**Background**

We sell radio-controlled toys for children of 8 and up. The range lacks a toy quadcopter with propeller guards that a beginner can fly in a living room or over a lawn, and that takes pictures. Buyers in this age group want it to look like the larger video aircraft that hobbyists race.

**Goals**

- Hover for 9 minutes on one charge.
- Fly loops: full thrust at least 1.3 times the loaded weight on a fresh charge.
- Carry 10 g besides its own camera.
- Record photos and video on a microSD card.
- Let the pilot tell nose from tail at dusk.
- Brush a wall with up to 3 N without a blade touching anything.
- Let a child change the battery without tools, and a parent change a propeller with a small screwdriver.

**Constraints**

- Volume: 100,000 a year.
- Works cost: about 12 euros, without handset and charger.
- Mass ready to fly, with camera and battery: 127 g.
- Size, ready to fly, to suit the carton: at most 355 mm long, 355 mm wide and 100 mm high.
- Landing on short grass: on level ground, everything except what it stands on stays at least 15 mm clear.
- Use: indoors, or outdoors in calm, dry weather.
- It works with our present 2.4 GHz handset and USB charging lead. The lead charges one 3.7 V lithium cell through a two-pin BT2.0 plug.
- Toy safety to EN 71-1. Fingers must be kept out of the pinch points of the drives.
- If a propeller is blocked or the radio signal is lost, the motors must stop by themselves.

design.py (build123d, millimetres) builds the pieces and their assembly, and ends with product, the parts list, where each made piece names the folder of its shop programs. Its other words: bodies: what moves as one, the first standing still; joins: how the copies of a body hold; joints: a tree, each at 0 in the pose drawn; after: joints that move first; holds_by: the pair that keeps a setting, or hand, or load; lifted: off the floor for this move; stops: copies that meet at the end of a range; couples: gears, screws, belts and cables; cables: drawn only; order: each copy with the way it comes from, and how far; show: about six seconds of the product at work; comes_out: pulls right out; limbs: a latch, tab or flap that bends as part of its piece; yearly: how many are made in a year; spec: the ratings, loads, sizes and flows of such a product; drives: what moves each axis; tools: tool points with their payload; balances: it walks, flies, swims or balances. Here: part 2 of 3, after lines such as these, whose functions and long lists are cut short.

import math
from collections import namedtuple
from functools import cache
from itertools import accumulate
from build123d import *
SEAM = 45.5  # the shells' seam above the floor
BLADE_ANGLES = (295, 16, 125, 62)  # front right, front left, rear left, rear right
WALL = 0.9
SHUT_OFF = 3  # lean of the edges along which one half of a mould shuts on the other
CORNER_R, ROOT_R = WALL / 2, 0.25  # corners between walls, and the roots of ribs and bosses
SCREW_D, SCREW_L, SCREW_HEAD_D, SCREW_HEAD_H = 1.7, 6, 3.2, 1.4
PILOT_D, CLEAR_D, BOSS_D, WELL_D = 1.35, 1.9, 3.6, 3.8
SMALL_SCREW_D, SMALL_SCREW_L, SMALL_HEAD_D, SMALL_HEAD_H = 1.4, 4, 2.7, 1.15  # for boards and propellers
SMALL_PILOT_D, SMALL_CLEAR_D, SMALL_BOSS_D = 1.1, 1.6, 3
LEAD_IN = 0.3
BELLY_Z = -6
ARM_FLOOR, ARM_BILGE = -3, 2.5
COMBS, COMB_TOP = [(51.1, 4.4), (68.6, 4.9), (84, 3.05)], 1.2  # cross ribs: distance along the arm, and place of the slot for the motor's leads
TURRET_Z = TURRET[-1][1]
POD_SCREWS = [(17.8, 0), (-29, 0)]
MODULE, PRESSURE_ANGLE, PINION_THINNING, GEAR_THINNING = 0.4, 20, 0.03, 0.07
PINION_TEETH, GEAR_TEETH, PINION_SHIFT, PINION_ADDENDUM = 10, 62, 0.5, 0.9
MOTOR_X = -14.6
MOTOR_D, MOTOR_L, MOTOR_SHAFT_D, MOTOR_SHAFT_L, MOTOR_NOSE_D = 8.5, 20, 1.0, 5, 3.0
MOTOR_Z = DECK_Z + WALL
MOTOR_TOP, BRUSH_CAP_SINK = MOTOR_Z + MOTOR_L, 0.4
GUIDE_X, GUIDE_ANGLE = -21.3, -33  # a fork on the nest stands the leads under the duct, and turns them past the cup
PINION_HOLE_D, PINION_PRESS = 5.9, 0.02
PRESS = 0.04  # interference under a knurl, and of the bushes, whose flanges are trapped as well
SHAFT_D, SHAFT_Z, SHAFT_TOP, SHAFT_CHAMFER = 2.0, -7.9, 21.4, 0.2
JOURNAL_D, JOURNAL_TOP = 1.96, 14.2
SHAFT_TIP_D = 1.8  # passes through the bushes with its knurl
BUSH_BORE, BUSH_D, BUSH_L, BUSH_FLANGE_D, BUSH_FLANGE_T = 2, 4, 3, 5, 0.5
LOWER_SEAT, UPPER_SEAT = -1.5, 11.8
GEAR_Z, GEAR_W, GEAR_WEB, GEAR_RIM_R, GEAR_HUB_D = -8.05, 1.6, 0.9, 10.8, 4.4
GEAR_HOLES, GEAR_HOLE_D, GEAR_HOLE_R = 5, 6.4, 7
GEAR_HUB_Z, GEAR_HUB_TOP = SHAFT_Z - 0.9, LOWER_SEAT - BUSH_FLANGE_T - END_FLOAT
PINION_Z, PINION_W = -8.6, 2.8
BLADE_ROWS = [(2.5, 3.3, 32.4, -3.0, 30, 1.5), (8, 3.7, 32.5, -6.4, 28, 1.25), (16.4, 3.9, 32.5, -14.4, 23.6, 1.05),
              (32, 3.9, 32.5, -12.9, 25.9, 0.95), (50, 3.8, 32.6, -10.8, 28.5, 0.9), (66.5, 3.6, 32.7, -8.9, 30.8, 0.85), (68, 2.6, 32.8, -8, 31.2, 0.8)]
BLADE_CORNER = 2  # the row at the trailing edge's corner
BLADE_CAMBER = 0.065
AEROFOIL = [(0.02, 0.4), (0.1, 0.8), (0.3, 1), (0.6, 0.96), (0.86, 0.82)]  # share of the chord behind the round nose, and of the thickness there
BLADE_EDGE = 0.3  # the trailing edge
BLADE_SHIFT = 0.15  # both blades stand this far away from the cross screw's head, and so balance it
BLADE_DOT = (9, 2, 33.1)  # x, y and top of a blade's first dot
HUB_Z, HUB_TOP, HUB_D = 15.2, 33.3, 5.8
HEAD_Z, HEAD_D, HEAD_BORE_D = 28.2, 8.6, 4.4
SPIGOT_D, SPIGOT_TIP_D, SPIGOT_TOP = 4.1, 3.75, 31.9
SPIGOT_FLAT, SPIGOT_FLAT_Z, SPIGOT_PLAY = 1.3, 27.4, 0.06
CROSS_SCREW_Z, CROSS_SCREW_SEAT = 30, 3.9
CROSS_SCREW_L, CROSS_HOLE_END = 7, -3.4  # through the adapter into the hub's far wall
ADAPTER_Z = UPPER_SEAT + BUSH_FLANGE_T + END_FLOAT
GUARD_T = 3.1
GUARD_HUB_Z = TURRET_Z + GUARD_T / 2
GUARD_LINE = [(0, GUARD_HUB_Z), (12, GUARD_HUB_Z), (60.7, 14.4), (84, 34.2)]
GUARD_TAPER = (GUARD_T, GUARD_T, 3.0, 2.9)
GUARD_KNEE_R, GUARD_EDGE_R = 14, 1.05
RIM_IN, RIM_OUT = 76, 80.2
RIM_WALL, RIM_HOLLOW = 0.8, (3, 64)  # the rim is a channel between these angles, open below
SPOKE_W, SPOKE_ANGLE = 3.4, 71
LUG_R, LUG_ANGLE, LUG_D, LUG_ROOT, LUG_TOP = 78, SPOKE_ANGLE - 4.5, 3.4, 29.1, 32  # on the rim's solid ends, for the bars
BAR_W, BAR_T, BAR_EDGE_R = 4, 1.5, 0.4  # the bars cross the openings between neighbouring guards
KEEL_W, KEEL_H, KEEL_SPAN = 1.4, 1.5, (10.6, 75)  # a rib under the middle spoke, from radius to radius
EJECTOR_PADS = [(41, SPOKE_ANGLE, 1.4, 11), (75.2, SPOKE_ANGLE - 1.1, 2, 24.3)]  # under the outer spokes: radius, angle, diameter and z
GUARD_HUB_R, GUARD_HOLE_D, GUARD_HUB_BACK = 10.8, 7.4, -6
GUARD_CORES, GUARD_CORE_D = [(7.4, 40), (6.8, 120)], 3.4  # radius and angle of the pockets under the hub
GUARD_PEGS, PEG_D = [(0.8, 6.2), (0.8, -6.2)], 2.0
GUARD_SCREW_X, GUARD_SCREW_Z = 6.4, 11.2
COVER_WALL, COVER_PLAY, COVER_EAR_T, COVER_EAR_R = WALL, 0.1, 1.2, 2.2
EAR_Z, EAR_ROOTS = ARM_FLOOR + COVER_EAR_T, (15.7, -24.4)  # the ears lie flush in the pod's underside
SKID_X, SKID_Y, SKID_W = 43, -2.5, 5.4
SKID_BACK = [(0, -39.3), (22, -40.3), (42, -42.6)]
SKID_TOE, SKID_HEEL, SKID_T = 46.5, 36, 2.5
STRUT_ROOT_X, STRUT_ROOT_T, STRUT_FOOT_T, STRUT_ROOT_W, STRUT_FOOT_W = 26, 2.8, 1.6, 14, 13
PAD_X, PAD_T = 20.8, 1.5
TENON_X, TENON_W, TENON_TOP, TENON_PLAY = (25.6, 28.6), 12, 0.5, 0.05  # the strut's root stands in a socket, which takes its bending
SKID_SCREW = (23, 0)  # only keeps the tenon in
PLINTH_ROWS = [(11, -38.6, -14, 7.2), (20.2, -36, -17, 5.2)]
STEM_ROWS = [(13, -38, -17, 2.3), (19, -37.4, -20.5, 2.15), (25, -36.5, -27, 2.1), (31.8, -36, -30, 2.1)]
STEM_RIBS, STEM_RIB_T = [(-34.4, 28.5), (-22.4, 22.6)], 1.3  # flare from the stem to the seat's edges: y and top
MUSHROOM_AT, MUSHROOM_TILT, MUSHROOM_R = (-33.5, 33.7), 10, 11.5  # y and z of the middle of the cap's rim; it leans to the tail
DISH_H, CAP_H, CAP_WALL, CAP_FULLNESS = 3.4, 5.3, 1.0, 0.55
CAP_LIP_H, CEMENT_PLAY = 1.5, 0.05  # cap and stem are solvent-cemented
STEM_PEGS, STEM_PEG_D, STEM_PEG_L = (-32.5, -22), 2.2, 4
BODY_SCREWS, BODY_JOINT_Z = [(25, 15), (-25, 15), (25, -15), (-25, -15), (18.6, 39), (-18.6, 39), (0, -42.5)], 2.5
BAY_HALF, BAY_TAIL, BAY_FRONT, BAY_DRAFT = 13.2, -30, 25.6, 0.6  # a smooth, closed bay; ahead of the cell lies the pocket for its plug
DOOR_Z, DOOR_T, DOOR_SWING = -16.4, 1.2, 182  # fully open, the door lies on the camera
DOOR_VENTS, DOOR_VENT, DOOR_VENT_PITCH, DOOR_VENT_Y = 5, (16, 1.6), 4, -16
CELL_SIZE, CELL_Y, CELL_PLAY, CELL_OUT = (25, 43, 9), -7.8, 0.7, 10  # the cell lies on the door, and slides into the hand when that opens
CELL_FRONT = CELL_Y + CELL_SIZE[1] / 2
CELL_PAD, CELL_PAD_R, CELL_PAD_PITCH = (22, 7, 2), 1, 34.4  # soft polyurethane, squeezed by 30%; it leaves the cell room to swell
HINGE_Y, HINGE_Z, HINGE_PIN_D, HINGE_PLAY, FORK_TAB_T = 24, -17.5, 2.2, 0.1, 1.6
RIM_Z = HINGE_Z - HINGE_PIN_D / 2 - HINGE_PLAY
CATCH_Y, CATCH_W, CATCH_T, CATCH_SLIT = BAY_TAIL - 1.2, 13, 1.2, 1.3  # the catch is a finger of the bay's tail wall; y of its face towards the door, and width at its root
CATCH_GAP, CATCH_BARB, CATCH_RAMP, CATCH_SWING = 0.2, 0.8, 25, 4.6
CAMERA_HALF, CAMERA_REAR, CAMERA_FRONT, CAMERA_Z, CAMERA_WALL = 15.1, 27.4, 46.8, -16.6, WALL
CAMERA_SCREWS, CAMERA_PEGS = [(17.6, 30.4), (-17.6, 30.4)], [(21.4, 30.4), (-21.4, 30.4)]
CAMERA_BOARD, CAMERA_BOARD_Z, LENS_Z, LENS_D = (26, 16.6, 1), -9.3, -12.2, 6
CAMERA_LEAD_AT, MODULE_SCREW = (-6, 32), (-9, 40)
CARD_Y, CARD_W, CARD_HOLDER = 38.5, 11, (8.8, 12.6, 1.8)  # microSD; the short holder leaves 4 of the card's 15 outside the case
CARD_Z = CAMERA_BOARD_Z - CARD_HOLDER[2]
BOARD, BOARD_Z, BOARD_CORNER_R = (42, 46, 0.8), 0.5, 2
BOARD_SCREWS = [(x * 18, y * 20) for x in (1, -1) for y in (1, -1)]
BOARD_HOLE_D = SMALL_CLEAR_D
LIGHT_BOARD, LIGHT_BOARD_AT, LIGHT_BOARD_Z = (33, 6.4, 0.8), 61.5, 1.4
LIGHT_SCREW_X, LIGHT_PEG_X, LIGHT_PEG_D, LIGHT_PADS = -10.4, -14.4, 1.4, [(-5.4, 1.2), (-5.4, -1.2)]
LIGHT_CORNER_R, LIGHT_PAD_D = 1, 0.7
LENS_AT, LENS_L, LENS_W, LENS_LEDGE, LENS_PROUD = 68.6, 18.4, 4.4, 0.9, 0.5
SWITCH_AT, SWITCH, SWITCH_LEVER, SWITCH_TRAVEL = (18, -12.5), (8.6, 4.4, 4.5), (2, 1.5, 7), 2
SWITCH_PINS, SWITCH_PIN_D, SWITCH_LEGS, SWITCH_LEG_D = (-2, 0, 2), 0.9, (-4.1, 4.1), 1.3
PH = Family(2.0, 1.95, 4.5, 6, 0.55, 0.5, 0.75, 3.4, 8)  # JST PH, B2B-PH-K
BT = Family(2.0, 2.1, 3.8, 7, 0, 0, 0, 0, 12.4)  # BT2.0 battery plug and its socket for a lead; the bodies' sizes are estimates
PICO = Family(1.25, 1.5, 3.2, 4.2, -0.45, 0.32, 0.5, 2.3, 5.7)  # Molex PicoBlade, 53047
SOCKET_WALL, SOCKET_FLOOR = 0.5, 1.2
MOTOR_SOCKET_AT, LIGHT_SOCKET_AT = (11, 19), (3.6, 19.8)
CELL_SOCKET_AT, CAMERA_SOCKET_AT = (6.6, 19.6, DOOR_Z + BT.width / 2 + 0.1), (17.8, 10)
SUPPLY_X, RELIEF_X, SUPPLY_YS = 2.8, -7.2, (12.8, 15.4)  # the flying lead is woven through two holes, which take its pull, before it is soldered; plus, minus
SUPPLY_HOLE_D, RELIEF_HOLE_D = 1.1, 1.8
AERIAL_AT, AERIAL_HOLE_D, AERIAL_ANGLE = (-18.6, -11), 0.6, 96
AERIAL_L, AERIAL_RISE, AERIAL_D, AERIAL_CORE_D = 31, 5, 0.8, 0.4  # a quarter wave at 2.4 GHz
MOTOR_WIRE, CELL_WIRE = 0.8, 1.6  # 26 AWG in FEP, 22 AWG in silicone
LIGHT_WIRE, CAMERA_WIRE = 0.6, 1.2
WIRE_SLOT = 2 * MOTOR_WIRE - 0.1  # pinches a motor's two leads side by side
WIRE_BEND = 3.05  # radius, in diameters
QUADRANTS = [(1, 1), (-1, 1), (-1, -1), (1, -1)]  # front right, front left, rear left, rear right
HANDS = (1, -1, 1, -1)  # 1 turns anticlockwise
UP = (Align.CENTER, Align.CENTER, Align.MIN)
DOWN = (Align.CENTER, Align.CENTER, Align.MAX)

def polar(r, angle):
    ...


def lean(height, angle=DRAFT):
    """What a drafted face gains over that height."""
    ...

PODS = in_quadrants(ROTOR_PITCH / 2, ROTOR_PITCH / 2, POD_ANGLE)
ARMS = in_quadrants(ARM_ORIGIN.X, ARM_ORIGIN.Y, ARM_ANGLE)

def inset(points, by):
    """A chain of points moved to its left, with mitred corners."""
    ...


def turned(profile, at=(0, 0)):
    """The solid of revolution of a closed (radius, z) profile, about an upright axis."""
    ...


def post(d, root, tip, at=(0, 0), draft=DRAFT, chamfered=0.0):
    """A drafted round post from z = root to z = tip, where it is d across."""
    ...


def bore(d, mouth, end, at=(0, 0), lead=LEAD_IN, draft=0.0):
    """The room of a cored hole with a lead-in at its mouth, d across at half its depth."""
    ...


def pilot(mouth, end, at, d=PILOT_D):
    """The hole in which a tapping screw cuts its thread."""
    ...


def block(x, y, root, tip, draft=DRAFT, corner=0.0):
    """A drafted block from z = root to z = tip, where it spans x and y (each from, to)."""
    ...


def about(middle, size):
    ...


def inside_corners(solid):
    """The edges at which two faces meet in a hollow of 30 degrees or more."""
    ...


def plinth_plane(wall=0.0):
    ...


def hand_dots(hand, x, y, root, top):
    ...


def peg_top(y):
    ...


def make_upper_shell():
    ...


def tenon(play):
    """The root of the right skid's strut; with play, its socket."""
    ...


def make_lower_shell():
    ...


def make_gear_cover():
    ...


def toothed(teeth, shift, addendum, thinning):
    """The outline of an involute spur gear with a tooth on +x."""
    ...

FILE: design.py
@cache
def make_main_gear():
    with BuildPart() as gear:
        with BuildSketch(Plane.XY.offset(GEAR_Z)):
            add(toothed(GEAR_TEETH, 0, 1, GEAR_THINNING))
            with PolarLocations(GEAR_HOLE_R, GEAR_HOLES):
                Circle(GEAR_HOLE_D / 2, mode=Mode.SUBTRACT)
        extrude(amount=GEAR_W)
        web = GEAR_Z + (GEAR_W - GEAR_WEB) / 2
        add([post(2 * GEAR_RIM_R, GEAR_Z, web, draft=10), post(2 * GEAR_RIM_R, GEAR_Z + GEAR_W, web + GEAR_WEB, draft=10)], mode=Mode.SUBTRACT)
        add([post(GEAR_HUB_D, web, GEAR_HUB_TOP), post(GEAR_HUB_D, web, GEAR_HUB_Z, chamfered=0.4)])
        add(bore(SHAFT_D - PRESS, GEAR_HUB_TOP, SHAFT_Z), mode=Mode.SUBTRACT)
    return gear.part


@cache
def make_pinion():
    with BuildPart() as pinion:
        with BuildSketch(Plane.XY.offset(PINION_Z)):
            add(toothed(PINION_TEETH, PINION_SHIFT, PINION_ADDENDUM, PINION_THINNING))
        extrude(amount=PINION_W)
        add(bore(MOTOR_SHAFT_D - PINION_PRESS, PINION_Z + PINION_W, PINION_Z, lead=0.15), mode=Mode.SUBTRACT)
    return pinion.part


def shaft_profile(journal_d, end_stock=0.0):
    """Radius and z from the gear's seat, along the journal, to the adapter's seat."""
    r, journal, tip, c = SHAFT_D / 2, journal_d / 2, SHAFT_TIP_D / 2, SHAFT_CHAMFER
    step = [(r, GEAR_HUB_TOP - 0.4), (journal, GEAR_HUB_TOP - 0.4)] if journal < r else []
    low, high, end = SHAFT_Z - end_stock, SHAFT_TOP + end_stock, c + end_stock
    return [(0, low), (r - end, low), (r, SHAFT_Z + c), *step, (journal, JOURNAL_TOP), (tip, JOURNAL_TOP + 2 * c), (tip, SHAFT_TOP - c), (tip - end, high), (0, high)]


@cache
def make_rotor_shaft():
    with BuildPart() as shaft:
        with BuildSketch(Plane.XZ):
            Polygon(*shaft_profile(JOURNAL_D), align=None)
        revolve(axis=Axis.Z)
    return shaft.part


def spigot(play):
    """The adapter's taper with its driving flat; with play, the propeller's bore."""
    with BuildPart() as solid:
        add(turned([(0, HUB_Z), (SPIGOT_D / 2 + play, HUB_Z), (SPIGOT_TIP_D / 2 + play, SPIGOT_TOP), (0, SPIGOT_TOP)]))
        add(block((-3, 3), (SPIGOT_FLAT + play + lean(SPIGOT_TOP - SPIGOT_FLAT_Z), 3), SPIGOT_TOP + 1, SPIGOT_FLAT_Z + 3 * play), mode=Mode.SUBTRACT)
    return solid.part


def cross_hole(d, start, end):
    """A hole along y at the height of the propeller's screw."""
    return post(d, end, start, draft=0).moved(Location((0, 0, CROSS_SCREW_Z), (-90, 0, 0)))


@cache
def make_propeller_adapter():
    with BuildPart() as adapter:
        add(post(HUB_D - 0.2, ADAPTER_Z, HUB_Z))
        add(spigot(0))
        chamfer(adapter.faces().sort_by(Axis.Z)[-1].edges(), LEAD_IN)
        add([bore(SHAFT_D, ADAPTER_Z, JOURNAL_TOP + 0.8), bore(SHAFT_TIP_D - PRESS, JOURNAL_TOP + 0.8, SHAFT_TOP, lead=0.1), cross_hole(SMALL_PILOT_D, -3, 3)], mode=Mode.SUBTRACT)
    return adapter.part


def camber(row, share, off=0.0):
    """y and z that far above a blade section's middle line, at a share of the chord behind its nose."""
    _, y0, z0, y1, z1, _ = row
    return y0 + (y1 - y0) * share, z0 + (z1 - z0) * share + 4 * share * (1 - share) * BLADE_CAMBER * math.hypot(y0 - y1, z0 - z1) + off


def blade():
    stations = [(share, part / 2) for share, part in AEROFOIL]
    run = [-1, *[-math.sqrt(share) for share, _ in stations[::-1]], 0, *[math.sqrt(share) for share, _ in stations], 1]
    with BuildPart() as solid:
        for row in BLADE_ROWS:
            back, face = ([*[camber(row, share, side * half * row[5]) for share, half in stations], camber(row, 1, side * BLADE_EDGE / 2)] for side in (1, -1))
            with BuildSketch(Plane.YZ.offset(row[0])):
                with BuildLine():
                    add(Edge.make_spline([Vector(p) for p in (*back[::-1], camber(row, 0), *face)], parameters=run))
                    Line(face[-1], back[-1])
                make_face()
        sections = list(solid.pending_faces)
        loft(sections[:BLADE_CORNER + 1])
        loft(sections[BLADE_CORNER:-1])
        loft(sections[-2:])
    return solid.part


def screw_way(end):
    """The room of the propeller's screw: a seat, and a clear hole through the near wall into the far one."""
    return [cross_hole(SMALL_HEAD_D + 0.2, CROSS_SCREW_SEAT, end), cross_hole(SMALL_CLEAR_D, CROSS_HOLE_END, CROSS_SCREW_SEAT)]


def anticlockwise_propeller(hand):
    """With the dots of that hand."""
    x, y, top = BLADE_DOT
    with BuildPart() as marked:
        add([blade(), *hand_dots(hand, x, y, top - 1, top)])
    with BuildPart() as propeller:
        add([marked.part.rotate(Axis.Z, angle).moved(Pos(0, -BLADE_SHIFT)) for angle in (0, 180)])
        add(turned([(0, HUB_Z), (HUB_D / 2, HUB_Z), (HUB_D / 2 + 0.15, HEAD_Z - 0.8), (HEAD_D / 2 - 0.1, HEAD_Z + 0.4), (HEAD_D / 2, CROSS_SCREW_Z), (HEAD_D / 2, HUB_TOP - 0.8),
                    (HEAD_D / 2 - 0.4, HUB_TOP), (0, HUB_TOP)]))
        groove = turned([(2.9, HUB_TOP + 0.1), (3.1, HUB_TOP - 0.25), (3.3, HUB_TOP - 0.25), (3.5, HUB_TOP + 0.1)])
        add([spigot(SPIGOT_PLAY), bore(SPIGOT_D, HUB_Z, HUB_Z + 0.5, lead=0.25), post(HEAD_BORE_D, HUB_TOP + 1, SPIGOT_TOP, draft=3), groove,
             *screw_way(6)], mode=Mode.SUBTRACT)
    return propeller.part


@cache
def make_propeller_ccw():
    return anticlockwise_propeller(1)


@cache
def make_propeller_cw():
    with BuildPart() as propeller:
        add(anticlockwise_propeller(-1))
        mirror(about=Plane.YZ, mode=Mode.REPLACE)
    return propeller.part


def guard_face(side, less=0.0):
    """Radius and z along the guard's top (1) or underside (-1), or that much inside it."""
    return [inset(GUARD_LINE, side * (t / 2 - less))[k] for k, t in enumerate(GUARD_TAPER)]


def rim_hollows(wall):
    (r0, z0), (r1, z1) = guard_face(1, wall)[-2:]
    roof = [(r, z0 + (z1 - z0) * (r - r0) / (r1 - r0)) for r in (RIM_IN + wall + 0.05, RIM_OUT - wall - 0.05)]
    start, end = RIM_HOLLOW[0] + wall, RIM_HOLLOW[1] - wall
    with BuildPart() as hollows:
        with BuildSketch(Plane.XZ.rotated((0, 0, start))):
            Polygon(*roof, (roof[1][0] + 0.15, roof[1][1] - 5), (roof[0][0] - 0.15, roof[0][1] - 5), align=None)
        revolve(axis=Axis.Z, revolution_arc=end - start)
        mirror(about=Plane.XZ)
    return hollows.part


def keel():
    """It runs out on the hub's edge and under the rim."""
    _, (_, hub_z), knee, (end_r, end_z) = guard_face(-1)
    start, end = KEEL_SPAN
    foot = [(start, hub_z), (start + 0.8, hub_z - KEEL_H), (knee[0] + 0.5, knee[1] - KEEL_H), (end, knee[1] + (end_z - knee[1]) * (end - knee[0]) / (end_r - knee[0]) + 0.2)]
    with BuildPart() as rib:
        with BuildSketch(Plane.XZ) as side:
            Polygon(*foot, (end - 1, foot[-1][1] + 0.5), GUARD_LINE[2], (start, GUARD_HUB_Z), align=None)
            fillet(side.vertices().sort_by_distance((foot[2][0], 0, foot[2][1]))[0], GUARD_KNEE_R)
        extrude(amount=KEEL_W / 2, both=True)
    return rib.part


LUGS = [polar(LUG_R, side * LUG_ANGLE) for side in (1, -1)]
END_LUG, SIDE_LUG = [(PODS[0] * Pos(*lug)).position for lug in LUGS]  # the front right guard's, towards the nose and towards the side


@cache
def make_guard():
    with BuildSketch() as plan:
        with BuildLine():
            apex = -SPOKE_W / 2 / math.sin(math.radians(SPOKE_ANGLE))
            end = SPOKE_ANGLE + math.degrees(math.asin(SPOKE_W / 2 / RIM_OUT))
            ThreePointArc(polar(RIM_OUT, -end), (RIM_OUT, 0), polar(RIM_OUT, end))
            Polyline(polar(RIM_OUT, end), (apex, 0), polar(RIM_OUT, -end))
        make_face()
        fillet(plan.vertices().sort_by(Axis.X)[1:], 7)
        with BuildSketch(mode=Mode.SUBTRACT) as windows:
            with BuildLine():
                off = math.degrees(math.asin(SPOKE_W / 2 / RIM_IN))
                ThreePointArc(polar(RIM_IN, off), polar(RIM_IN, SPOKE_ANGLE / 2), polar(RIM_IN, SPOKE_ANGLE - off))
                Polyline(polar(RIM_IN, SPOKE_ANGLE - off), polar(SPOKE_W / 2 / math.sin(math.radians(SPOKE_ANGLE / 2)), SPOKE_ANGLE / 2), polar(RIM_IN, off))
            make_face()
            fillet(windows.vertices().sort_by_distance((0, 0, 0))[1:], 4.5)
            mirror(about=Plane.XZ)
        with BuildSketch():
            Circle(GUARD_HUB_R)
            with Locations((GUARD_HUB_BACK, 0)):
                Rectangle(GUARD_HUB_R, 2 * GUARD_HUB_R, align=(Align.MAX, Align.CENTER), mode=Mode.SUBTRACT)
        fillet([v for v in plan.vertices() if abs(math.hypot(v.X, v.Y) - GUARD_HUB_R) < 0.01 and abs(v.Y) > 0.01], 1.6)
    with BuildPart() as guard:
        with BuildSketch(Plane.XZ) as section:
            Polygon(*guard_face(-1), *guard_face(1)[::-1], align=None)
            fillet([v for v in section.vertices() if 1 < v.X < RIM_IN], GUARD_KNEE_R)
        revolve(axis=Axis.Z)
        extrude(plan.sketch, GUARD_LINE[-1][1] + GUARD_T, mode=Mode.INTERSECT)
        upright = [f for f in guard.faces() if abs(f.normal_at().Z) < 0.01]
        edges = [e for f in upright for e in f.edges()]
        fillet([e for e in edges if abs(e.tangent_at(0.5).Z) < 0.99], GUARD_EDGE_R)
        add(rim_hollows(RIM_WALL), mode=Mode.SUBTRACT)
        add(keel())
        add([post(d, z + 1 + 0.9 * d, z, polar(r, side * angle), 3) for r, angle, d, z in EJECTOR_PADS for side in (1, -1)])
        add([post(LUG_D, LUG_ROOT, LUG_TOP, lug) for lug in LUGS])
        top = TURRET_Z + GUARD_T
        add([post(GUARD_CORE_D, TURRET_Z - 1, GUARD_HUB_Z - 0.05, polar(r, side * angle)) for r, angle in GUARD_CORES for side in (1, -1)], mode=Mode.SUBTRACT)
        add([post(GUARD_HOLE_D, TURRET_Z - 1, top + 1, draft=0), post(CLEAR_D, TURRET_Z - 1, top, (GUARD_SCREW_X, 0), 0), post(SCREW_HEAD_D + 0.3, top + 1, GUARD_SCREW_Z, (GUARD_SCREW_X, 0)),
             *[bore(PEG_D + 0.2, TURRET_Z, top + 1, at) for at in GUARD_PEGS], *[post(PEG_D + 1.4, top + 1, top - 0.6, at) for at in GUARD_PEGS]], mode=Mode.SUBTRACT)
        add([pilot(LUG_TOP, LUG_ROOT - 4, lug) for lug in LUGS], mode=Mode.SUBTRACT)
    return guard.part


def rim_bar(span):
    """A flat bar along x between the lugs of two neighbouring guards."""
    with BuildPart() as bar:
        with BuildSketch():
            SlotCenterToCenter(span, BAR_W)
        extrude(amount=BAR_T)
        levels = bar.edges().group_by(Axis.Z)
        fillet(levels[0] + levels[-1], BAR_EDGE_R)
        add([post(CLEAR_D, -1, BAR_T + 1, (x, 0), 0) for x in (span / 2, -span / 2)], mode=Mode.SUBTRACT)
    return bar.part


@cache
def make_end_bar():
    return rim_bar(2 * END_LUG.X)


@cache
def make_side_bar():
    return rim_bar(2 * SIDE_LUG.Y)


def skid_sole():
    """The skid's underside from its middle to its heel."""
    return [(SKID_BACK[0][0], SKID_BACK[0][1] - SKID_T), (SKID_BACK[1][0], SKID_BACK[1][1] - SKID_T), (SKID_HEEL, -SEAM + 1.1)]


STRUT_TOP, STRUT_FOOT = (STRUT_ROOT_X, BELLY_Z - PAD_T), (SKID_X - SKID_W / 2 + 0.3, SKID_BACK[0][1] - SKID_T - 0.4)  # x and z of the strut's underside


def both_ends(points):
    return [(-y, z) for y, z in points[:0:-1]] + points


def under_skid(lift=0.0):
    """All that lies below the skid's sole."""
    with BuildPart() as solid:
        with BuildSketch(Plane.YZ):
            with BuildLine():
                sole = [(y, z + lift) for y, z in skid_sole()]
                Spline(*both_ends(sole))
                end = [sole[-1], (SKID_HEEL + 1, lift - SEAM), (2 * SKID_TOE, lift - SEAM), (2 * SKID_TOE, -2 * SEAM)]
                Polyline(*end, *[(-y, z) for y, z in end[::-1]])
            make_face()
        extrude(amount=2 * SKID_X, both=True)
    return solid.part


@cache
def make_skid():
    section = lambda x, w, t: [(x, -w / 2), (x + t, 0.5 - w / 2), (x + t, w / 2 - 0.5), (x, w / 2)]
    with BuildPart() as strut:
        for (x, z), w, t in ((STRUT_TOP, STRUT_ROOT_W, STRUT_ROOT_T), (STRUT_FOOT, STRUT_FOOT_W, STRUT_FOOT_T)):
            with BuildSketch(Plane.XY.offset(z)):
                Polygon(*section(x, w, t), align=None)
        loft()
        with BuildSketch(Plane.XY.offset(BELLY_Z - PAD_T)) as pad:
            Polygon((PAD_X, -COVER_EAR_R), *section(STRUT_ROOT_X, STRUT_ROOT_W, STRUT_ROOT_T), (PAD_X, COVER_EAR_R), align=None)
            with Locations((TENON_X[0] - 0.6, 0)):
                Rectangle(STRUT_ROOT_X - TENON_X[0] + 0.6, STRUT_ROOT_W, align=(Align.MIN, Align.CENTER))
            fillet(pad.vertices().group_by(Axis.X)[0], 1.5)
            with Locations(SKID_SCREW):
                Circle(CLEAR_D / 2, mode=Mode.SUBTRACT)
        extrude(amount=PAD_T)
        add(tenon(0))
        chamfer(strut.faces().sort_by(Axis.Z)[-1].edges(), LEAD_IN)
    with BuildPart() as skid:
        with BuildSketch(Plane.YZ.offset(SKID_X)):
            with BuildLine():
                Spline(*both_ends(SKID_BACK))
                end = [SKID_BACK[-1], (SKID_TOE, -SEAM + 0.8), (SKID_TOE, -SEAM - 0.5)]
                Polyline(*end, *[(-y, z) for y, z in end[::-1]])
            make_face()
        extrude(amount=SKID_W, both=True)
        add(block(about(SKID_X, SKID_W - 0.4), about(0, 2 * SKID_TOE + 2), -SEAM - 1, SKID_BACK[0][1] + 1, 2), mode=Mode.INTERSECT)
        add(strut.part)
        add(under_skid(), mode=Mode.SUBTRACT)
    return skid.part


CAP_BORE_R = MUSHROOM_R - CAP_WALL
MUSHROOM_PLACE = Location((0, *MUSHROOM_AT), (MUSHROOM_TILT, 0, 0))


def dish_room():
    """The hollow of the mushroom's dish."""
    r = CAP_BORE_R - 1.15
    return turned([(0, 1.3 - DISH_H), (2.5, 1.3 - DISH_H), (r - 0.04, -0.1), (r, CAP_LIP_H), (0, CAP_LIP_H)])


@cache
def make_antenna_stem():
    """Like the cap, it has the mushroom's axis as z."""
    with BuildPart() as fin:
        for z, y0, y1, half in STEM_ROWS:
            with BuildSketch(Plane.XY.offset(z)):
                with Locations((0, (y0 + y1) / 2)):
                    SlotOverall(y1 - y0, 2 * half, rotation=90)
        loft()
        for y, top in STEM_RIBS:
            with BuildSketch(Plane.XZ.offset(-y)):
                with BuildLine():
                    seat, half = peg_top(y), PLINTH_ROWS[1][3]
                    SagittaArc((half, seat + 0.8), (1.5, top), 0.07 * (top - seat))
                    Polyline((1.5, top), (0, top), (0, seat - 1), (half, seat - 1), (half, seat + 0.8))
                make_face()
                mirror(about=Plane.YZ)
            extrude(amount=STEM_RIB_T / 2, both=True)
        split(bisect_by=plinth_plane())
        add([post(STEM_PEG_D, peg_top(y) + 1, peg_top(y) - STEM_PEG_L, (0, y), 0, LEAD_IN) for y in STEM_PEGS])
    with BuildPart() as stem:
        add(fin.part.moved(MUSHROOM_PLACE.inverse()))
        lip = CAP_BORE_R - CEMENT_PLAY
        add(turned([(0, -DISH_H), (3, -DISH_H), (MUSHROOM_R - 1.2, -1.1), (MUSHROOM_R - 0.2, -0.5), (MUSHROOM_R - 0.2, 0), (lip, 0),
                    (lip, CAP_LIP_H - LEAD_IN), (lip - LEAD_IN, CAP_LIP_H), (0, CAP_LIP_H)]))
        add(dish_room(), mode=Mode.SUBTRACT)
    return stem.part


def cap_body(wall):
    r, skirt, top = MUSHROOM_R - wall, CAP_LIP_H + 0.1, CAP_H - wall
    with BuildPart() as solid:
        with BuildSketch(Plane.XZ):
            with BuildLine():
                Bezier((r, skirt), (r, skirt + CAP_FULLNESS * (top - skirt)), (CAP_FULLNESS * r, top), (0, top))
                Polyline((0, top), (0, 0), (r, 0), (r, skirt))
            make_face()
        revolve(axis=Axis.Z)
    return solid.part


@cache
def make_antenna_cap():
    with BuildPart() as cap:
        add(cap_body(0))
        add(cap_body(CAP_WALL), mode=Mode.SUBTRACT)
    return cap.part


@cache
def make_battery_door():
    with BuildPart() as door:
        with BuildSketch(Plane.XY.offset(DOOR_Z)) as plate:
            with Locations((0, HINGE_Y)):
                Rectangle(2 * (BAY_HALF - 0.3), HINGE_Y - CATCH_Y - CATCH_GAP, align=(Align.CENTER, Align.MAX))
            fillet(plate.vertices().group_by(Axis.Y)[0], 0.8)
            with Locations((0, DOOR_VENT_Y)):
                with GridLocations(DOOR_VENT_PITCH, 0, DOOR_VENTS, 1):
                    SlotOverall(*DOOR_VENT, rotation=90, mode=Mode.SUBTRACT)
        extrude(amount=-DOOR_T)
        with BuildSketch(Plane.YZ):
            with Locations((HINGE_Y, HINGE_Z)):
                Circle(HINGE_PIN_D / 2)
        extrude(amount=BAY_HALF + WALL + 0.8, both=True)
    return door.part


@cache
def make_cell_pad():
    with BuildPart() as pad:
        with BuildSketch():
            RectangleRounded(*CELL_PAD[:2], CELL_PAD_R)
        extrude(amount=CELL_PAD[2])
    return pad.part


CAMERA_Y = (CAMERA_REAR + CAMERA_FRONT) / 2


def camera_rear(wall):
    """The rear wall's outside leans the other way, so that the core can reach the tabs at its foot."""
    return Plane((0, CAMERA_REAR + 1.15 * wall, CAMERA_Z), z_dir=(0, 1, lean(1, 0.6) * (1 if wall else -1)))


def camera_body(wall):
    with BuildPart() as solid:
        add(block(about(0, 2 * (CAMERA_HALF - wall)), (CAMERA_REAR - 4, CAMERA_FRONT - wall), BELLY_Z, CAMERA_Z + wall, SHUT_OFF, 2.4 - wall))
        split(bisect_by=camera_rear(wall))
        if wall:
            fillet(solid.faces().sort_by(Axis.Z)[0].edges() + solid.faces().sort_by(Axis.Y)[0].edges().sort_by(Axis.Z)[1:-1], CORNER_R)
    return solid.part


def tab_tapers(front, top, tip):
    """The flanks of the two tabs that shut the door's forks, and of the steel above them. The outer ones run on from the case's sides."""
    inner, outer = BAY_HALF + lean(tip - CAMERA_Z, SHUT_OFF), CAMERA_HALF - lean(tip - CAMERA_Z, SHUT_OFF)
    return [block((side * inner, side * outer), (HINGE_Y - 1.5, front), top, tip, SHUT_OFF) for side in (1, -1)]


def camera_notches():
    """Openings for the lens and the memory card, both open to the rim."""
    r = LENS_D / 2 + 0.1
    mouth = r + lean(LENS_Z - BELLY_Z, SHUT_OFF)
    with BuildPart() as notches:
        with BuildSketch(Plane.XZ.offset(-CAMERA_FRONT)):
            with Locations((0, LENS_Z)):
                Circle(r)
            Polygon((mouth, BELLY_Z), (-mouth, BELLY_Z), (-r, LENS_Z), (r, LENS_Z), align=None)
        extrude(amount=1.5, both=True)
        add(block(about(CAMERA_HALF, 2 * CAMERA_WALL), about(CARD_Y, CARD_W + 0.6), BELLY_Z + 1, CARD_Z - 0.2, SHUT_OFF))
    return notches.part


@cache
def make_camera_case():
    rear, low = CAMERA_REAR - lean(RIM_Z - CAMERA_Z, 0.6), RIM_Z - FORK_TAB_T
    with BuildPart() as tabs:
        with BuildSketch(Plane.YZ) as side:
            Polygon((HINGE_Y - 2, RIM_Z), (HINGE_Y - 2, low), (rear + 2, low), (rear + 5.7, CAMERA_Z), (CAMERA_REAR, CAMERA_Z), (rear, RIM_Z), align=None)
            fillet(side.vertices().sort_by_distance((rear, RIM_Z, 0))[0], CORNER_R)
        extrude(amount=CAMERA_HALF + 1, both=True)
        add(Compound(tab_tapers(CAMERA_FRONT, BELLY_Z, low)), mode=Mode.INTERSECT)
    with BuildPart() as rests:  # the module lies on these
        add([block(about(side * MODULE_SCREW[0], CAMERA_WALL), (CAMERA_REAR + 0.5, CAMERA_FRONT - 0.5), CAMERA_Z + 0.5, top, 0.6) for side, top in ((1, CAMERA_BOARD_Z), (-1, CARD_Z))])
        add(post(SMALL_BOSS_D, CAMERA_Z + 0.5, CAMERA_BOARD_Z, MODULE_SCREW))
        fillet(inside_corners(rests.part), CORNER_R)
    with BuildPart() as case:
        add(camera_body(0))
        with BuildSketch(Plane.XY.offset(BELLY_Z)):
            with Locations((0, CAMERA_SCREWS[0][1])):
                SlotCenterToCenter(2 * CAMERA_PEGS[0][0], 2 * COVER_EAR_R)
            with Locations(*CAMERA_SCREWS):
                Circle(CLEAR_D / 2, mode=Mode.SUBTRACT)
        extrude(amount=-PAD_T)
        add(tabs.part)
        fillet(inside_corners(case.part), ROOT_R)
        add([post(PEG_D, BELLY_Z, BELLY_Z + 1.6, at, chamfered=LEAD_IN) for at in CAMERA_PEGS])
        add(camera_body(CAMERA_WALL), mode=Mode.SUBTRACT)
        add(rests.part)
        fillet(case.edges(Select.NEW), ROOT_R)
        add([camera_notches(), pilot(CAMERA_BOARD_Z, CAMERA_BOARD_Z - SMALL_SCREW_L, MODULE_SCREW, SMALL_PILOT_D)], mode=Mode.SUBTRACT)
    return case.part


@cache
def make_light_lens():
    with BuildPart() as lens:
        seat = ARM_FLOOR + WALL
        add(block(about(0, LENS_L), about(0, LENS_W + 2 * LENS_LEDGE), seat, LIGHT_BOARD_Z, corner=1.5))
        add(block(about(0, LENS_L - 2 * LENS_LEDGE - 0.1), about(0, LENS_W - 0.1), seat, ARM_FLOOR - LENS_PROUD, corner=1.5))
        fillet(lens.faces().sort_by(Axis.Z)[0].edges(), 0.8)
        add(block(about(0, LENS_L - 2.2), about(0, LENS_W - 0.4), LIGHT_BOARD_Z, seat + 1, corner=0.6), mode=Mode.SUBTRACT)
        add(block(about(0, LENS_L - 4), about(0, LENS_W - 2.2), seat + 1, seat - 0.4, corner=0.5), mode=Mode.SUBTRACT)
    return lens.part


def socket_pins(kind, ways):
    return [((k - (ways - 1) / 2) * kind.pitch, 0) for k in range(ways)]


def board_sockets():
    """Reference, family, ways and place (on the board's top, z = 0.8) of each socket."""
    top = lambda x, y, angle: Location((x, y, BOARD[2]), (0, 0, angle))
    motors = [(f"J{k + 2}", PH, 2, top(sx * MOTOR_SOCKET_AT[0], sy * MOTOR_SOCKET_AT[1], 180 * (sy > 0))) for k, (sx, sy) in enumerate(QUADRANTS)]
    lights = [(f"J{k + 6}", PICO, 2, top(sx * LIGHT_SOCKET_AT[0], sy * LIGHT_SOCKET_AT[1], 180 * (sy < 0))) for k, (sx, sy) in enumerate(QUADRANTS)]
    return [*motors, *lights, ("J10", PICO, 3, top(*CAMERA_SOCKET_AT, 90))]


SWITCH_PLACE = Pos(*SWITCH_AT) * Rot(0, 0, 90) * Rot(180, 0, 0)

@cache
def make_main_board():
    with BuildPart() as board:
        with BuildSketch():
            RectangleRounded(*BOARD[:2], BOARD_CORNER_R)
            holes = [(at, BOARD_HOLE_D) for at in BOARD_SCREWS] + [(AERIAL_AT, AERIAL_HOLE_D)]
            holes += [((x, y), d) for x, d in ((SUPPLY_X, SUPPLY_HOLE_D), (RELIEF_X, RELIEF_HOLE_D)) for y in SUPPLY_YS]
            holes += [(tuple((place * Pos(*pin)).position)[:2], kind.hole) for _, kind, ways, place in board_sockets() for pin in socket_pins(kind, ways)]
            holes += [((SWITCH_AT[0], SWITCH_AT[1] + y), d) for row, d in ((SWITCH_PINS, SWITCH_PIN_D), (SWITCH_LEGS, SWITCH_LEG_D)) for y in row]
            for at, d in holes:
                with Locations(at):
                    Circle(d / 2, mode=Mode.SUBTRACT)
        extrude(amount=BOARD[2])
    return board.part


@cache
def make_light_board():
    with BuildPart() as board:
        with BuildSketch():
            RectangleRounded(*LIGHT_BOARD[:2], LIGHT_CORNER_R)
            for at, d in [((LIGHT_SCREW_X, 0), BOARD_HOLE_D), ((LIGHT_PEG_X, 0), LIGHT_PEG_D + 0.2), *[(at, LIGHT_PAD_D) for at in LIGHT_PADS]]:
                with Locations(at):
                    Circle(d / 2, mode=Mode.SUBTRACT)
        extrude(amount=LIGHT_BOARD[2])
    return board.part


# Bought parts


@cache
def make_screw(d=SCREW_D, length=SCREW_L, head_d=SCREW_HEAD_D, head_h=SCREW_HEAD_H):
    with BuildPart() as screw:
        add(turned([(0, -length), (0.15, -length), (d / 2, 0.8 * d - length), (d / 2, 0), (head_d / 2, 0), (head_d / 2, 0.58 * head_h), (0.35 * head_d, head_h), (0, head_h)]))
        with BuildSketch(Plane.XY.offset(head_h)):
            Rectangle(d, 0.4)
            Rectangle(0.4, d)
        extrude(amount=-0.58 * head_h, mode=Mode.SUBTRACT)
    return screw.part


def make_cross_screw():
    return make_screw(SMALL_SCREW_D, CROSS_SCREW_L, SMALL_HEAD_D, SMALL_HEAD_H)


def make_small_screw():
    return make_screw(SMALL_SCREW_D, SMALL_SCREW_L, SMALL_HEAD_D, SMALL_HEAD_H)


@cache
def make_bush():
    with BuildPart() as bush:
        r, end = BUSH_D / 2, BUSH_FLANGE_T - BUSH_L
        add(turned([(BUSH_BORE / 2 + 0.1, end), (r - 0.2, end), (r, end + 0.2), (r, 0), (BUSH_FLANGE_D / 2, 0), (BUSH_FLANGE_D / 2, BUSH_FLANGE_T),
                    (BUSH_BORE / 2 + 0.1, BUSH_FLANGE_T), (BUSH_BORE / 2, BUSH_FLANGE_T - 0.1), (BUSH_BORE / 2, end + 0.1)]))
    return bush.part


@cache
def make_motor_can():
    with BuildPart() as can:
        Cylinder(MOTOR_D / 2, MOTOR_L, align=DOWN)
        fillet(can.edges().group_by(Axis.Z)[-1], 0.4)
        Cylinder(MOTOR_NOSE_D / 2, 0.5, align=UP)
        with Locations((0, 0, -MOTOR_L)):
            Cylinder(MOTOR_D / 2 - 0.5, BRUSH_CAP_SINK, align=UP, mode=Mode.SUBTRACT)  # the brush cap lies inside the rim
        with Locations((0, 0, 0.5)):
            Hole(MOTOR_SHAFT_D / 2 + 0.03, MOTOR_L - 1.5)
    return can.part


@cache
def make_motor_shaft():
    with BuildPart() as shaft:
        with Locations((0, 0, MOTOR_SHAFT_L)):
            Cylinder(MOTOR_SHAFT_D / 2, MOTOR_SHAFT_L + MOTOR_L - 3, align=DOWN)
        chamfer(shaft.edges().group_by(Axis.Z)[-1], 0.1)
    return shaft.part


@cache
def make_cell():
    with BuildPart() as cell:
        Box(*CELL_SIZE, align=UP)
        fillet(cell.edges().filter_by(Axis.Y), 2)
    return cell.part


@cache
def make_camera_module():
    with BuildPart() as module:
        with Locations((0, CAMERA_Y, CAMERA_BOARD_Z)):
            Box(*CAMERA_BOARD, align=UP)
        with Locations((*CAMERA_LEAD_AT, CAMERA_BOARD_Z + CAMERA_BOARD[2])):
            add(make_socket(PICO, 3))
        with Locations((CAMERA_BOARD[0] / 2, CARD_Y, CARD_Z + CARD_HOLDER[2] / 2)):
            Box(*CARD_HOLDER, align=(Align.MAX, Align.CENTER, Align.CENTER))
            Box(CARD_HOLDER[0] - 0.3, CARD_W + 0.2, 0.9, align=(Align.MAX, Align.CENTER, Align.CENTER), mode=Mode.SUBTRACT)
        add(post(SMALL_CLEAR_D, CAMERA_BOARD_Z, BELLY_Z, MODULE_SCREW, 0), mode=Mode.SUBTRACT)
        with Locations((0, CAMERA_FRONT - 5, CAMERA_BOARD_Z)):
            Box(8, 6, LENS_D, align=DOWN)
        with BuildSketch(Plane.XZ.offset(-CAMERA_FRONT - 1.5)):
            with Locations((0, LENS_Z)):
                Circle(LENS_D / 2)
        extrude(amount=4)
        with BuildSketch(Plane.XZ.offset(-CAMERA_FRONT - 1.5)):
            with Locations((0, LENS_Z)):
                Circle(LENS_D / 4)
        extrude(amount=0.6, mode=Mode.SUBTRACT)
    return module.part


@cache
def make_switch_body():
    with BuildPart() as body:
        Box(*SWITCH, align=UP)
        with Locations((0, 0, SWITCH[2])):
            Box(SWITCH_LEVER[0] + SWITCH_TRAVEL + 0.04, SWITCH_LEVER[1] + 0.2, 1, align=DOWN, mode=Mode.SUBTRACT)
        with Locations(*[(x, 0) for x in SWITCH_PINS]):
            Box(0.6, 0.4, 3, align=DOWN)
        with Locations(*[(x, 0) for x in SWITCH_LEGS]):
            Box(0.3, 1.1, 3, align=DOWN)
    return body.part


@cache
def make_switch_lever():
    with BuildPart() as lever:
        with Locations((-SWITCH_TRAVEL / 2, 0, SWITCH[2] - 0.95)):
            Box(*SWITCH_LEVER[:2], SWITCH_LEVER[2] + 0.95, align=UP)
    return lever.part


@cache
def make_aerial():
    with BuildPart() as aerial:
        with BuildLine(Plane.XZ):
            FilletPolyline((0, 0), (0, AERIAL_RISE), (AERIAL_L - AERIAL_RISE, AERIAL_RISE), radius=3 * AERIAL_D)
        with BuildSketch():
            Circle(AERIAL_D / 2)
        sweep()
        Cylinder(AERIAL_CORE_D / 2, BOARD[2] + 0.6, align=DOWN)
    return aerial.part


def plug_body(kind, ways, play=0.0):
    """A plug with its key rib, where it sits in its socket."""
    pitch, beyond, width, _, off = kind[:5]
    with BuildPart() as plug:
        with BuildSketch(Plane.XY.offset(SOCKET_FLOOR)):
            with Locations((0, -off)):
                Rectangle(pitch * (ways - 1) + 2 * (beyond - SOCKET_WALL) + play, width - 2 * SOCKET_WALL + play)
            with Locations((0, width / 2 - off - SOCKET_WALL)):
                Rectangle(1 + play, 2 * SOCKET_WALL + play)
        extrude(amount=kind.mated - SOCKET_FLOOR)
    return plug.part


@cache
def make_socket(kind, ways):
    pitch, beyond, width, height, off, pin = kind[:6]
    with BuildPart() as socket:
        with Locations((0, -off)):
            Box(pitch * (ways - 1) + 2 * beyond, width, height, align=UP)
        add(plug_body(kind, ways), mode=Mode.SUBTRACT)
        if kind.tail:
            with Locations(*socket_pins(kind, ways)):
                Box(pin, pin, kind.tail, align=DOWN)
    return socket.part


@cache
def make_plug(kind, ways):
    return plug_body(kind, ways, 0.02)


# Places in the aircraft
AIR = Pos(0, 0, SEAM)
FLIP = Rot(180, 0, 0)
POD_PLACES = [AIR * pod for pod in PODS]
ARM_PLACES = [AIR * place for place in ARMS]
MOTOR_PLACES = [pod * Pos(MOTOR_X, 0, MOTOR_Z) * FLIP for pod in POD_PLACES]
PROPELLER_PLACES = [Location(pod.position, (0, 0, angle)) for pod, angle in zip(POD_PLACES, BLADE_ANGLES)]
SKID_PLACES = [AIR * Pos(0, SKID_Y), AIR * Pos(0, SKID_Y) * Rot(0, 0, 180)]
BOARD_PLACE = AIR * Pos(0, 0, BOARD_Z)
LIGHT_PLACES = [place * Pos(LIGHT_BOARD_AT, 0, LIGHT_BOARD_Z + LIGHT_BOARD[2]) * FLIP for place in ARM_PLACES]
SOCKET_PLACES = [AIR * Plane(CELL_SOCKET_AT, x_dir=(0, 1, 0), z_dir=(-1, 0, 0)).location, *[BOARD_PLACE * place for *_, place in board_sockets()],
                 AIR * Pos(*CAMERA_LEAD_AT, CAMERA_BOARD_Z + CAMERA_BOARD[2])]


def lead(d, finish, corners, fixed=math.inf):
    """A cable along straight runs between corners, bent round each of them. After its fixed points it goes with the cell."""
    points = [Vector(c) for c in corners]
    ways = [(b - a).normalized() for a, b in zip(points, points[1:])]
    through = [(points[0], ways[0])]
    for point, before, after in zip(points[1:], ways, ways[1:]):
        cut = max(WIRE_BEND * d * math.tan(math.radians(before.get_angle(after)) / 2), 0.5)
        through += [(point - before * cut, before), (point + after * cut, after)]
    through.append((points[-1], ways[-1]))
    return {"d": d, "finish": finish, "through": [["frame" if k < fixed else "cell", [round(v, 2) for v in point], [round(v, 3) for v in way]] for k, (point, way) in enumerate(through)]}


def at(place, *point):
    return (place * Pos(*point)).position


def over_plug(socket, kind, side, height):
    """A corner above a plug's contact, and the point where the wire enters it."""
    return [at(SOCKET_PLACES[socket], side * kind.pitch / 2, 0, kind.mated + more) for more in (height, 0)]


def motor_lead(k, side, finish):
    """Straight up out of the brush cap, over the rim, down the duct into the fork, and through the slots of the three combs."""
    (sx, sy), off, low = QUADRANTS[k], side * WIRE_SLOT / 4, EAR_Z + WALL + 0.7
    cap, bend = MOTOR_TOP - BRUSH_CAP_SINK, WIRE_BEND * MOTOR_WIRE
    guide = POD_PLACES[0] * Location((GUIDE_X, 0, 0), (0, 0, GUIDE_ANGLE))
    corners = [at(POD_PLACES[0], x, off, z) for x, z in ((MOTOR_X + 1, cap), (MOTOR_X + 1, cap + bend + 0.22), (GUIDE_X, cap + bend - 0.4))]
    corners += [at(guide, 0, off, low)]
    (inner, y0), (middle, y1), (outer, y2) = COMBS
    in_arm = [(outer + 2.6, y2), (outer - 1.6, y2), (outer - 7, y1), (middle - 3, y1), (inner + 3, y0), (inner - 6, y0)]
    corners += [at(ARM_PLACES[0], x, y + off, low) for x, y in in_arm] + [at(AIR, 18 - off, 24 + off, 12)]
    return lead(MOTOR_WIRE, finish, [*[(sx * p.X, sy * p.Y, p.Z) for p in corners], *over_plug(1 + k, PH, side * sx * sy, 2.9)])


def light_lead(k, side, finish):
    arm_place, (sx, sy), (x, y) = ARM_PLACES[k], QUADRANTS[k], LIGHT_PADS[0]
    in_arm = [(LIGHT_BOARD_AT + x, y, LIGHT_BOARD_Z + LIGHT_BOARD[2]), (LIGHT_BOARD_AT + x, y, 4.6), (38, 0.5, 6)]
    return lead(LIGHT_WIRE, finish, [*[at(arm_place, x, side * y, z) for x, y, z in in_arm], at(AIR, sx * 9, sy * 25 + side * sx * 0.5, 10), *over_plug(5 + k, PICO, -side, 2.5)])


def cell_lead(side, finish):
    """From the cell's corner round into its plug."""
    x, y = -CELL_SIZE[0] / 2 + 1.6, CELL_SOCKET_AT[1] + side * BT.pitch / 2
    z = DOOR_Z + CELL_SIZE[2] / 2 + side
    return lead(CELL_WIRE, finish, [at(AIR, x, CELL_FRONT, z), at(AIR, x, y, CELL_SOCKET_AT[2] + 0.5 * (1 + side)), over_plug(0, BT, side, 0)[1]], fixed=0)


def flying_lead(side, finish):
    """From the board's pad over and down through the relief hole, and in a loop to the socket. The loop lets socket and plug come 12 to 24 out of the bay, to be parted by hand."""
    y, top, bend = SUPPLY_YS[side > 0], BOARD_Z + BOARD[2], WIRE_BEND * CELL_WIRE + 0.2
    x, end_y, end_z = CELL_SOCKET_AT[0], CELL_SOCKET_AT[1] + side * BT.pitch / 2, CELL_SOCKET_AT[2]
    under = BELLY_Z + WALL + CELL_WIRE / 2 + 0.1
    corners = [(SUPPLY_X, y, top), (SUPPLY_X, y, top + bend), (RELIEF_X, y, top + bend), (RELIEF_X, y, under), (x + bend, end_y, under), (x + bend, end_y, end_z), (x, end_y, end_z)]
    return lead(CELL_WIRE, finish, [at(AIR, *corner) for corner in corners], fixed=7)


def camera_lead():
    """It comes up through the belly with the camera, and is plugged in while the top is off."""
    return lead(CAMERA_WIRE, "grey pvc", [*over_plug(10, PICO, 0, 16.5)[::-1], at(AIR, 6, 14, 14), *over_plug(9, PICO, 0, 4.8)])


if __name__ == "__main__":
    assembly = Compound(children=[
        AIR * make_lower_shell(),  # Lower shell-1
        AIR * make_upper_shell(),  # Upper shell-1
        AIR * MUSHROOM_PLACE * make_antenna_stem(),  # Antenna stem-1
        AIR * MUSHROOM_PLACE * make_antenna_cap(),  # Antenna cap-1
        *[AIR * Pos(0, side * END_LUG.Y, LUG_TOP) * make_end_bar() for side in (1, -1)],  # End bar
        *[AIR * Pos(side * SIDE_LUG.X, 0, LUG_TOP) * Rot(0, 0, 90) * make_side_bar() for side in (1, -1)],  # Side bar
        *[pod * make_guard() for pod in POD_PLACES],  # Guard
        *[pod * make_gear_cover() for pod in POD_PLACES],  # Gear cover
        *[place * make_skid() for place in SKID_PLACES],  # Skid
        *[place * make_propeller_ccw() for place in PROPELLER_PLACES[0::2]],  # Propeller CCW
        *[place * make_propeller_cw() for place in PROPELLER_PLACES[1::2]],  # Propeller CW
        *[place * make_propeller_adapter() for place in PROPELLER_PLACES],  # Propeller adapter
        *[pod * make_rotor_shaft() for pod in POD_PLACES],  # Rotor shaft
        *[pod * make_main_gear() for pod in POD_PLACES],  # Main gear
        *[pod * Pos(MOTOR_X, 0) * Rot(0, 0, 180 / PINION_TEETH) * make_pinion() for pod in POD_PLACES],  # Pinion
        *[place * make_motor_can() for place in MOTOR_PLACES],  # Motor can
        *[place * make_motor_shaft() for place in MOTOR_PLACES],  # Motor shaft
        *[pod * Pos(0, 0, UPPER_SEAT) * make_bush() for pod in POD_PLACES],  # Bush
        *[pod * Pos(0, 0, LOWER_SEAT) * FLIP * make_bush() for pod in POD_PLACES],  # Bush
        AIR * make_battery_door(),  # Battery door-1
        AIR * Pos(0, CELL_Y, DOOR_Z) * make_cell(),  # Cell-1
        *[AIR * Pos(0, y, BELLY_Z - CELL_PAD[2]) * make_cell_pad() for y in about(CELL_Y, CELL_PAD_PITCH)],  # Cell pad
        AIR * make_camera_case(),  # Camera case-1
        AIR * make_camera_module(),  # Camera module-1
        BOARD_PLACE * make_main_board(),  # Main board-1
        BOARD_PLACE * SWITCH_PLACE * make_switch_body(),  # Switch body-1
        BOARD_PLACE * SWITCH_PLACE * make_switch_lever(),  # Switch lever-1
        BOARD_PLACE * Pos(*AERIAL_AT, BOARD[2]) * Rot(0, 0, AERIAL_ANGLE) * make_aerial(),  # Aerial-1
        SOCKET_PLACES[0] * make_socket(BT, 2),  # Cell socket-1
        SOCKET_PLACES[0] * make_plug(BT, 2),  # Cell plug-1
        *[place * make_socket(PH, 2) for place in SOCKET_PLACES[1:5]],  # Motor socket
        *[place * make_plug(PH, 2) for place in SOCKET_PLACES[1:5]],  # Motor plug
        *[place * make_socket(PICO, 2) for place in SOCKET_PLACES[5:9]],  # Light socket
        *[place * make_plug(PICO, 2) for place in SOCKET_PLACES[5:9]],  # Light plug
        SOCKET_PLACES[9] * make_socket(PICO, 3),  # Camera socket-1
        *[place * make_plug(PICO, 3) for place in SOCKET_PLACES[9:]],  # Camera plug
        *[place * make_light_board() for place in LIGHT_PLACES],  # Light board
        *[place * Pos(LENS_AT, 0) * make_light_lens() for place in ARM_PLACES[:2]],  # Red lens
        *[place * Pos(LENS_AT, 0) * make_light_lens() for place in ARM_PLACES[2:]],  # Green lens
        *[AIR * Pos(*at, BODY_JOINT_Z - WALL) * FLIP * make_screw() for at in BODY_SCREWS],  # Shell screw
        *[pod * Pos(*at, ARM_FLOOR) * FLIP * make_screw() for pod in POD_PLACES for at in POD_SCREWS],  # Pod screw
        *[pod * Pos(GUARD_SCREW_X, 0, GUARD_SCREW_Z) * make_screw() for pod in POD_PLACES],  # Guard screw
        *[pod * Pos(*lug, LUG_TOP + BAR_T) * make_screw() for pod in POD_PLACES for lug in LUGS],  # Bar screw
        *[place * Pos(0, CROSS_SCREW_SEAT, CROSS_SCREW_Z) * Rot(-90, 0, 0) * make_cross_screw() for place in PROPELLER_PLACES],  # Propeller screw
        *[place * Pos(*SKID_SCREW, BELLY_Z - PAD_T) * FLIP * make_screw() for place in SKID_PLACES],  # Skid screw
        *[AIR * Pos(*at, BELLY_Z - PAD_T) * FLIP * make_screw() for at in CAMERA_SCREWS],  # Camera screw
        *[BOARD_PLACE * Pos(*at, BOARD[2]) * make_small_screw() for at in BOARD_SCREWS],  # Board screw
        *[place * Pos(LIGHT_SCREW_X, 0) * FLIP * make_small_screw() for place in LIGHT_PLACES],  # Light screw
        AIR * Pos(*MODULE_SCREW, CAMERA_BOARD_Z + CAMERA_BOARD[2]) * make_small_screw(),  # Module screw-1
    ])

FOUR = (1, 2, 3, 4)
ROTORS = ("front right", "front left", "rear left", "rear right")
PROPELLERS = ("Propeller CCW-1", "Propeller CW-1", "Propeller CCW-2", "Propeller CW-2")
LENSES = ("Red lens-1", "Red lens-2", "Green lens-1", "Green lens-2")
RATIO = GEAR_TEETH / PINION_TEETH
# A propeller lifts 0.37 N at 4700 rpm (hover) and 0.58 N at 5900. With 0.07 ohm in the supply and 0.08 in each motor's branch, full throttle gives
# 5900 rpm and 1.6 times the weight on a fresh cell, and 5400 rpm and 1.3 times at 3.7 V.
MOTOR_TORQUE, MOTOR_RPM, MESH_EFFICIENCY = (0.00075, 0.00118), 36600, 0.9  # N m at hover (1.2 A) and at full throttle (1.9 A); speed under the propeller's load
BLACK = "#232326 plastic"
MOTOR = "coreless motor 8.5 x 20, shaft 1 with knurled end, 3.7 V, 52000 rpm"
MOTOR_LEADS = {1: ("white plastic", "black plastic"), -1: ("red plastic", "blue plastic")}  # plus and minus of the anticlockwise and of the clockwise motor
SLIDE_SWITCH = "slide switch SPDT, 0.5 A, 8.6 x 4.4, 2 mm travel, lever 7"
ABOVE, BELOW = [0, 0, 1], [0, 0, -1]


def moulded(folder, material, finish=BLACK):
    return {"folder": folder, "material": material, "finish": finish}


def connector(name, grams):
    return {"bought": name, "material": "PA6", "finish": "white plastic", "grams": grams}


def put(copies, way, travel=30):
    return {"put": copies, "from": list(way), "travel": travel}


def copies(name, count, first=1):
    return [f"{name}-{k}" for k in range(first, first + count)]


def spin(turns, seconds, more=(0, 0, 0, 0)):
    """All four rotors on to that many turns, each its own way."""
    return {"move": {f"{name} rotor": hand * 360 * (turns + extra) for name, hand, extra in zip(ROTORS, HANDS, more)}, "seconds": seconds, "steady": True}


product = {
    "name": "Toy quadcopter with propeller guards",
    "yearly": 100000,
    "pieces": {
        "Lower shell": moulded("lower_shell", "ABS"),
        "Upper shell": moulded("upper_shell", "ABS"),
        "Antenna stem": moulded("antenna_stem", "ABS"),
        "Antenna cap": moulded("antenna_cap", "ABS"),
        "Guard": moulded("guard", "PP"),
        "End bar": moulded("end_bar", "PP"),
        "Side bar": moulded("side_bar", "PP"),
        "Gear cover": moulded("gear_cover", "ABS"),
        "Skid": moulded("skid", "PP"),
        "Propeller CCW": moulded("propeller_ccw", "PP", "#303034 plastic"),
        "Propeller CW": moulded("propeller_cw", "PP", "#303034 plastic"),
        "Propeller adapter": moulded("propeller_adapter", "acetal (POM)", "#4a4a4e plastic"),
        "Rotor shaft": {"folder": "rotor_shaft", "material": "stainless steel 304", "finish": "stainless steel"},
        "Main gear": moulded("main_gear", "acetal (POM)", "white plastic"),
        "Pinion": moulded("pinion", "PA6", "white plastic"),
        "Battery door": moulded("battery_door", "PP"),
        "Cell pad": {"folder": "cell_pad", "material": "foam", "finish": "black foam"},
        "Camera case": moulded("camera_case", "ABS"),
        "Red lens": moulded("light_lens", "PC", "clear red"),
        "Green lens": moulded("light_lens", "PC", "clear green"),
        "Main board": {"folder": "main_board", "material": "FR4", "finish": "green"},
        "Light board": {"folder": "light_board", "material": "FR4", "finish": "white"},
        "Motor can": {"bought": MOTOR, "material": "steel, nickel plated", "finish": "nickel", "grams": 5.47},
        "Motor shaft": {"bought": MOTOR, "material": "stainless steel", "finish": "steel", "grams": 0.18},
        "Bush": {"bought": "flanged sintered bush 2 x 4 x 3, flange 5 x 0.5", "material": "sintered bronze SINT-A50, oil-soaked", "finish": "bronze", "grams": 0.2},
        "Cell": {"bought": "lithium polymer pouch cell 902540, 3.7 V, 650 mAh, 25 C, with 10 A protection board and thermistor",
                 "material": "foil pouch, lithium polymer", "finish": "silver foil", "grams": 17},
        "Camera module": {"bought": "camera module 0.3 MP with lens, microSD slot and 3-pin PicoBlade header, 3.7 V 0.5 W", "material": "FR4", "finish": "black plastic", "grams": 2.6},
        "Switch body": {"bought": SLIDE_SWITCH, "material": "zinc steel", "finish": "zinc steel", "grams": 0.37},
        "Switch lever": {"bought": SLIDE_SWITCH, "material": "pom", "finish": "black plastic", "grams": 0.04},
        "Aerial": {"bought": "hook-up wire 26 AWG, 31 long", "material": "copper, PVC insulated", "finish": "grey pvc", "grams": 0.05},
        "Cell socket": connector("BT2.0 battery socket for a lead, 2 pins, 9 A", 0.3),
        "Cell plug": connector("BT2.0 battery plug, 2 pins, 9 A", 0.25),
        "Motor socket": connector("JST PH header B2B-PH-K, 2 pins, 2.0 pitch", 0.15),
        "Motor plug": connector("JST PH plug PHR-2 with crimp contacts", 0.1),
        "Light socket": connector("Molex PicoBlade header 53047-0210, 2 pins, 1.25 pitch", 0.06),
        "Light plug": connector("Molex PicoBlade plug 51021-0200 with crimp contacts", 0.04),
        "Camera socket": connector("Molex PicoBlade header 53047-0310, 3 pins, 1.25 pitch", 0.08),
        "Camera plug": connector("Molex PicoBlade plug 51021-0300 with crimp contacts", 0.05),
        **{f"{name} screw": {"bought": f"TAPPING {SCREW_D}x{SCREW_L}"} for name in ("Shell", "Pod", "Guard", "Bar", "Skid", "Camera")},
        "Propeller screw": {"bought": f"TAPPING {SMALL_SCREW_D}x{CROSS_SCREW_L}"},
        **{f"{name} screw": {"bought": f"TAPPING {SMALL_SCREW_D}x{SMALL_SCREW_L}"} for name in ("Board", "Light", "Module")},
    },
    "bodies": {
        "frame": ["Lower shell-1"],
        **{f"{name} rotor": [f"Rotor shaft-{k}", f"Main gear-{k}", f"Propeller adapter-{k}", propeller, f"Propeller screw-{k}"] for k, name, propeller in zip(FOUR, ROTORS, PROPELLERS)},
        **{f"{name} motor": [f"Motor shaft-{k}", f"Pinion-{k}"] for k, name in zip(FOUR, ROTORS)},
        "door": ["Battery door-1"],
        "cell": ["Cell-1", "Cell plug-1", "Cell socket-1"],
        "switch": ["Switch lever-1"],
    },
    "joins": [
        ["Antenna stem-1", "Upper shell-1", "glue"],
        ["Antenna cap-1", "Antenna stem-1", "glue"],
        *[[pad, "Lower shell-1", "glue"] for pad in copies("Cell pad", 2)],
        *[[bush, "Lower shell-1", "press"] for bush in copies("Bush", 8)],
        *[[can, "Lower shell-1", "press"] for can in copies("Motor can", 4)],
        *[[f"Pinion-{k}", f"Motor shaft-{k}", "press"] for k in FOUR],
        *[[f"{hub}-{k}", f"Rotor shaft-{k}", "press"] for hub in ("Main gear", "Propeller adapter") for k in FOUR],
        *[[part, "Main board-1", "solder"] for part in ("Switch body-1", "Aerial-1", "Camera socket-1", *copies("Motor socket", 4), *copies("Light socket", 4))],
        # The plugs hold by their contacts' springs and a friction lock, and are drawn by hand
        *[[f"{kind} plug-{k + 1}", f"{kind} socket-{k + 1}", "press"] for kind, count in (("Cell", 1), ("Motor", 4), ("Light", 4), ("Camera", 1)) for k in range(count)],
        ["Camera plug-2", "Camera module-1", "press"],
    ],
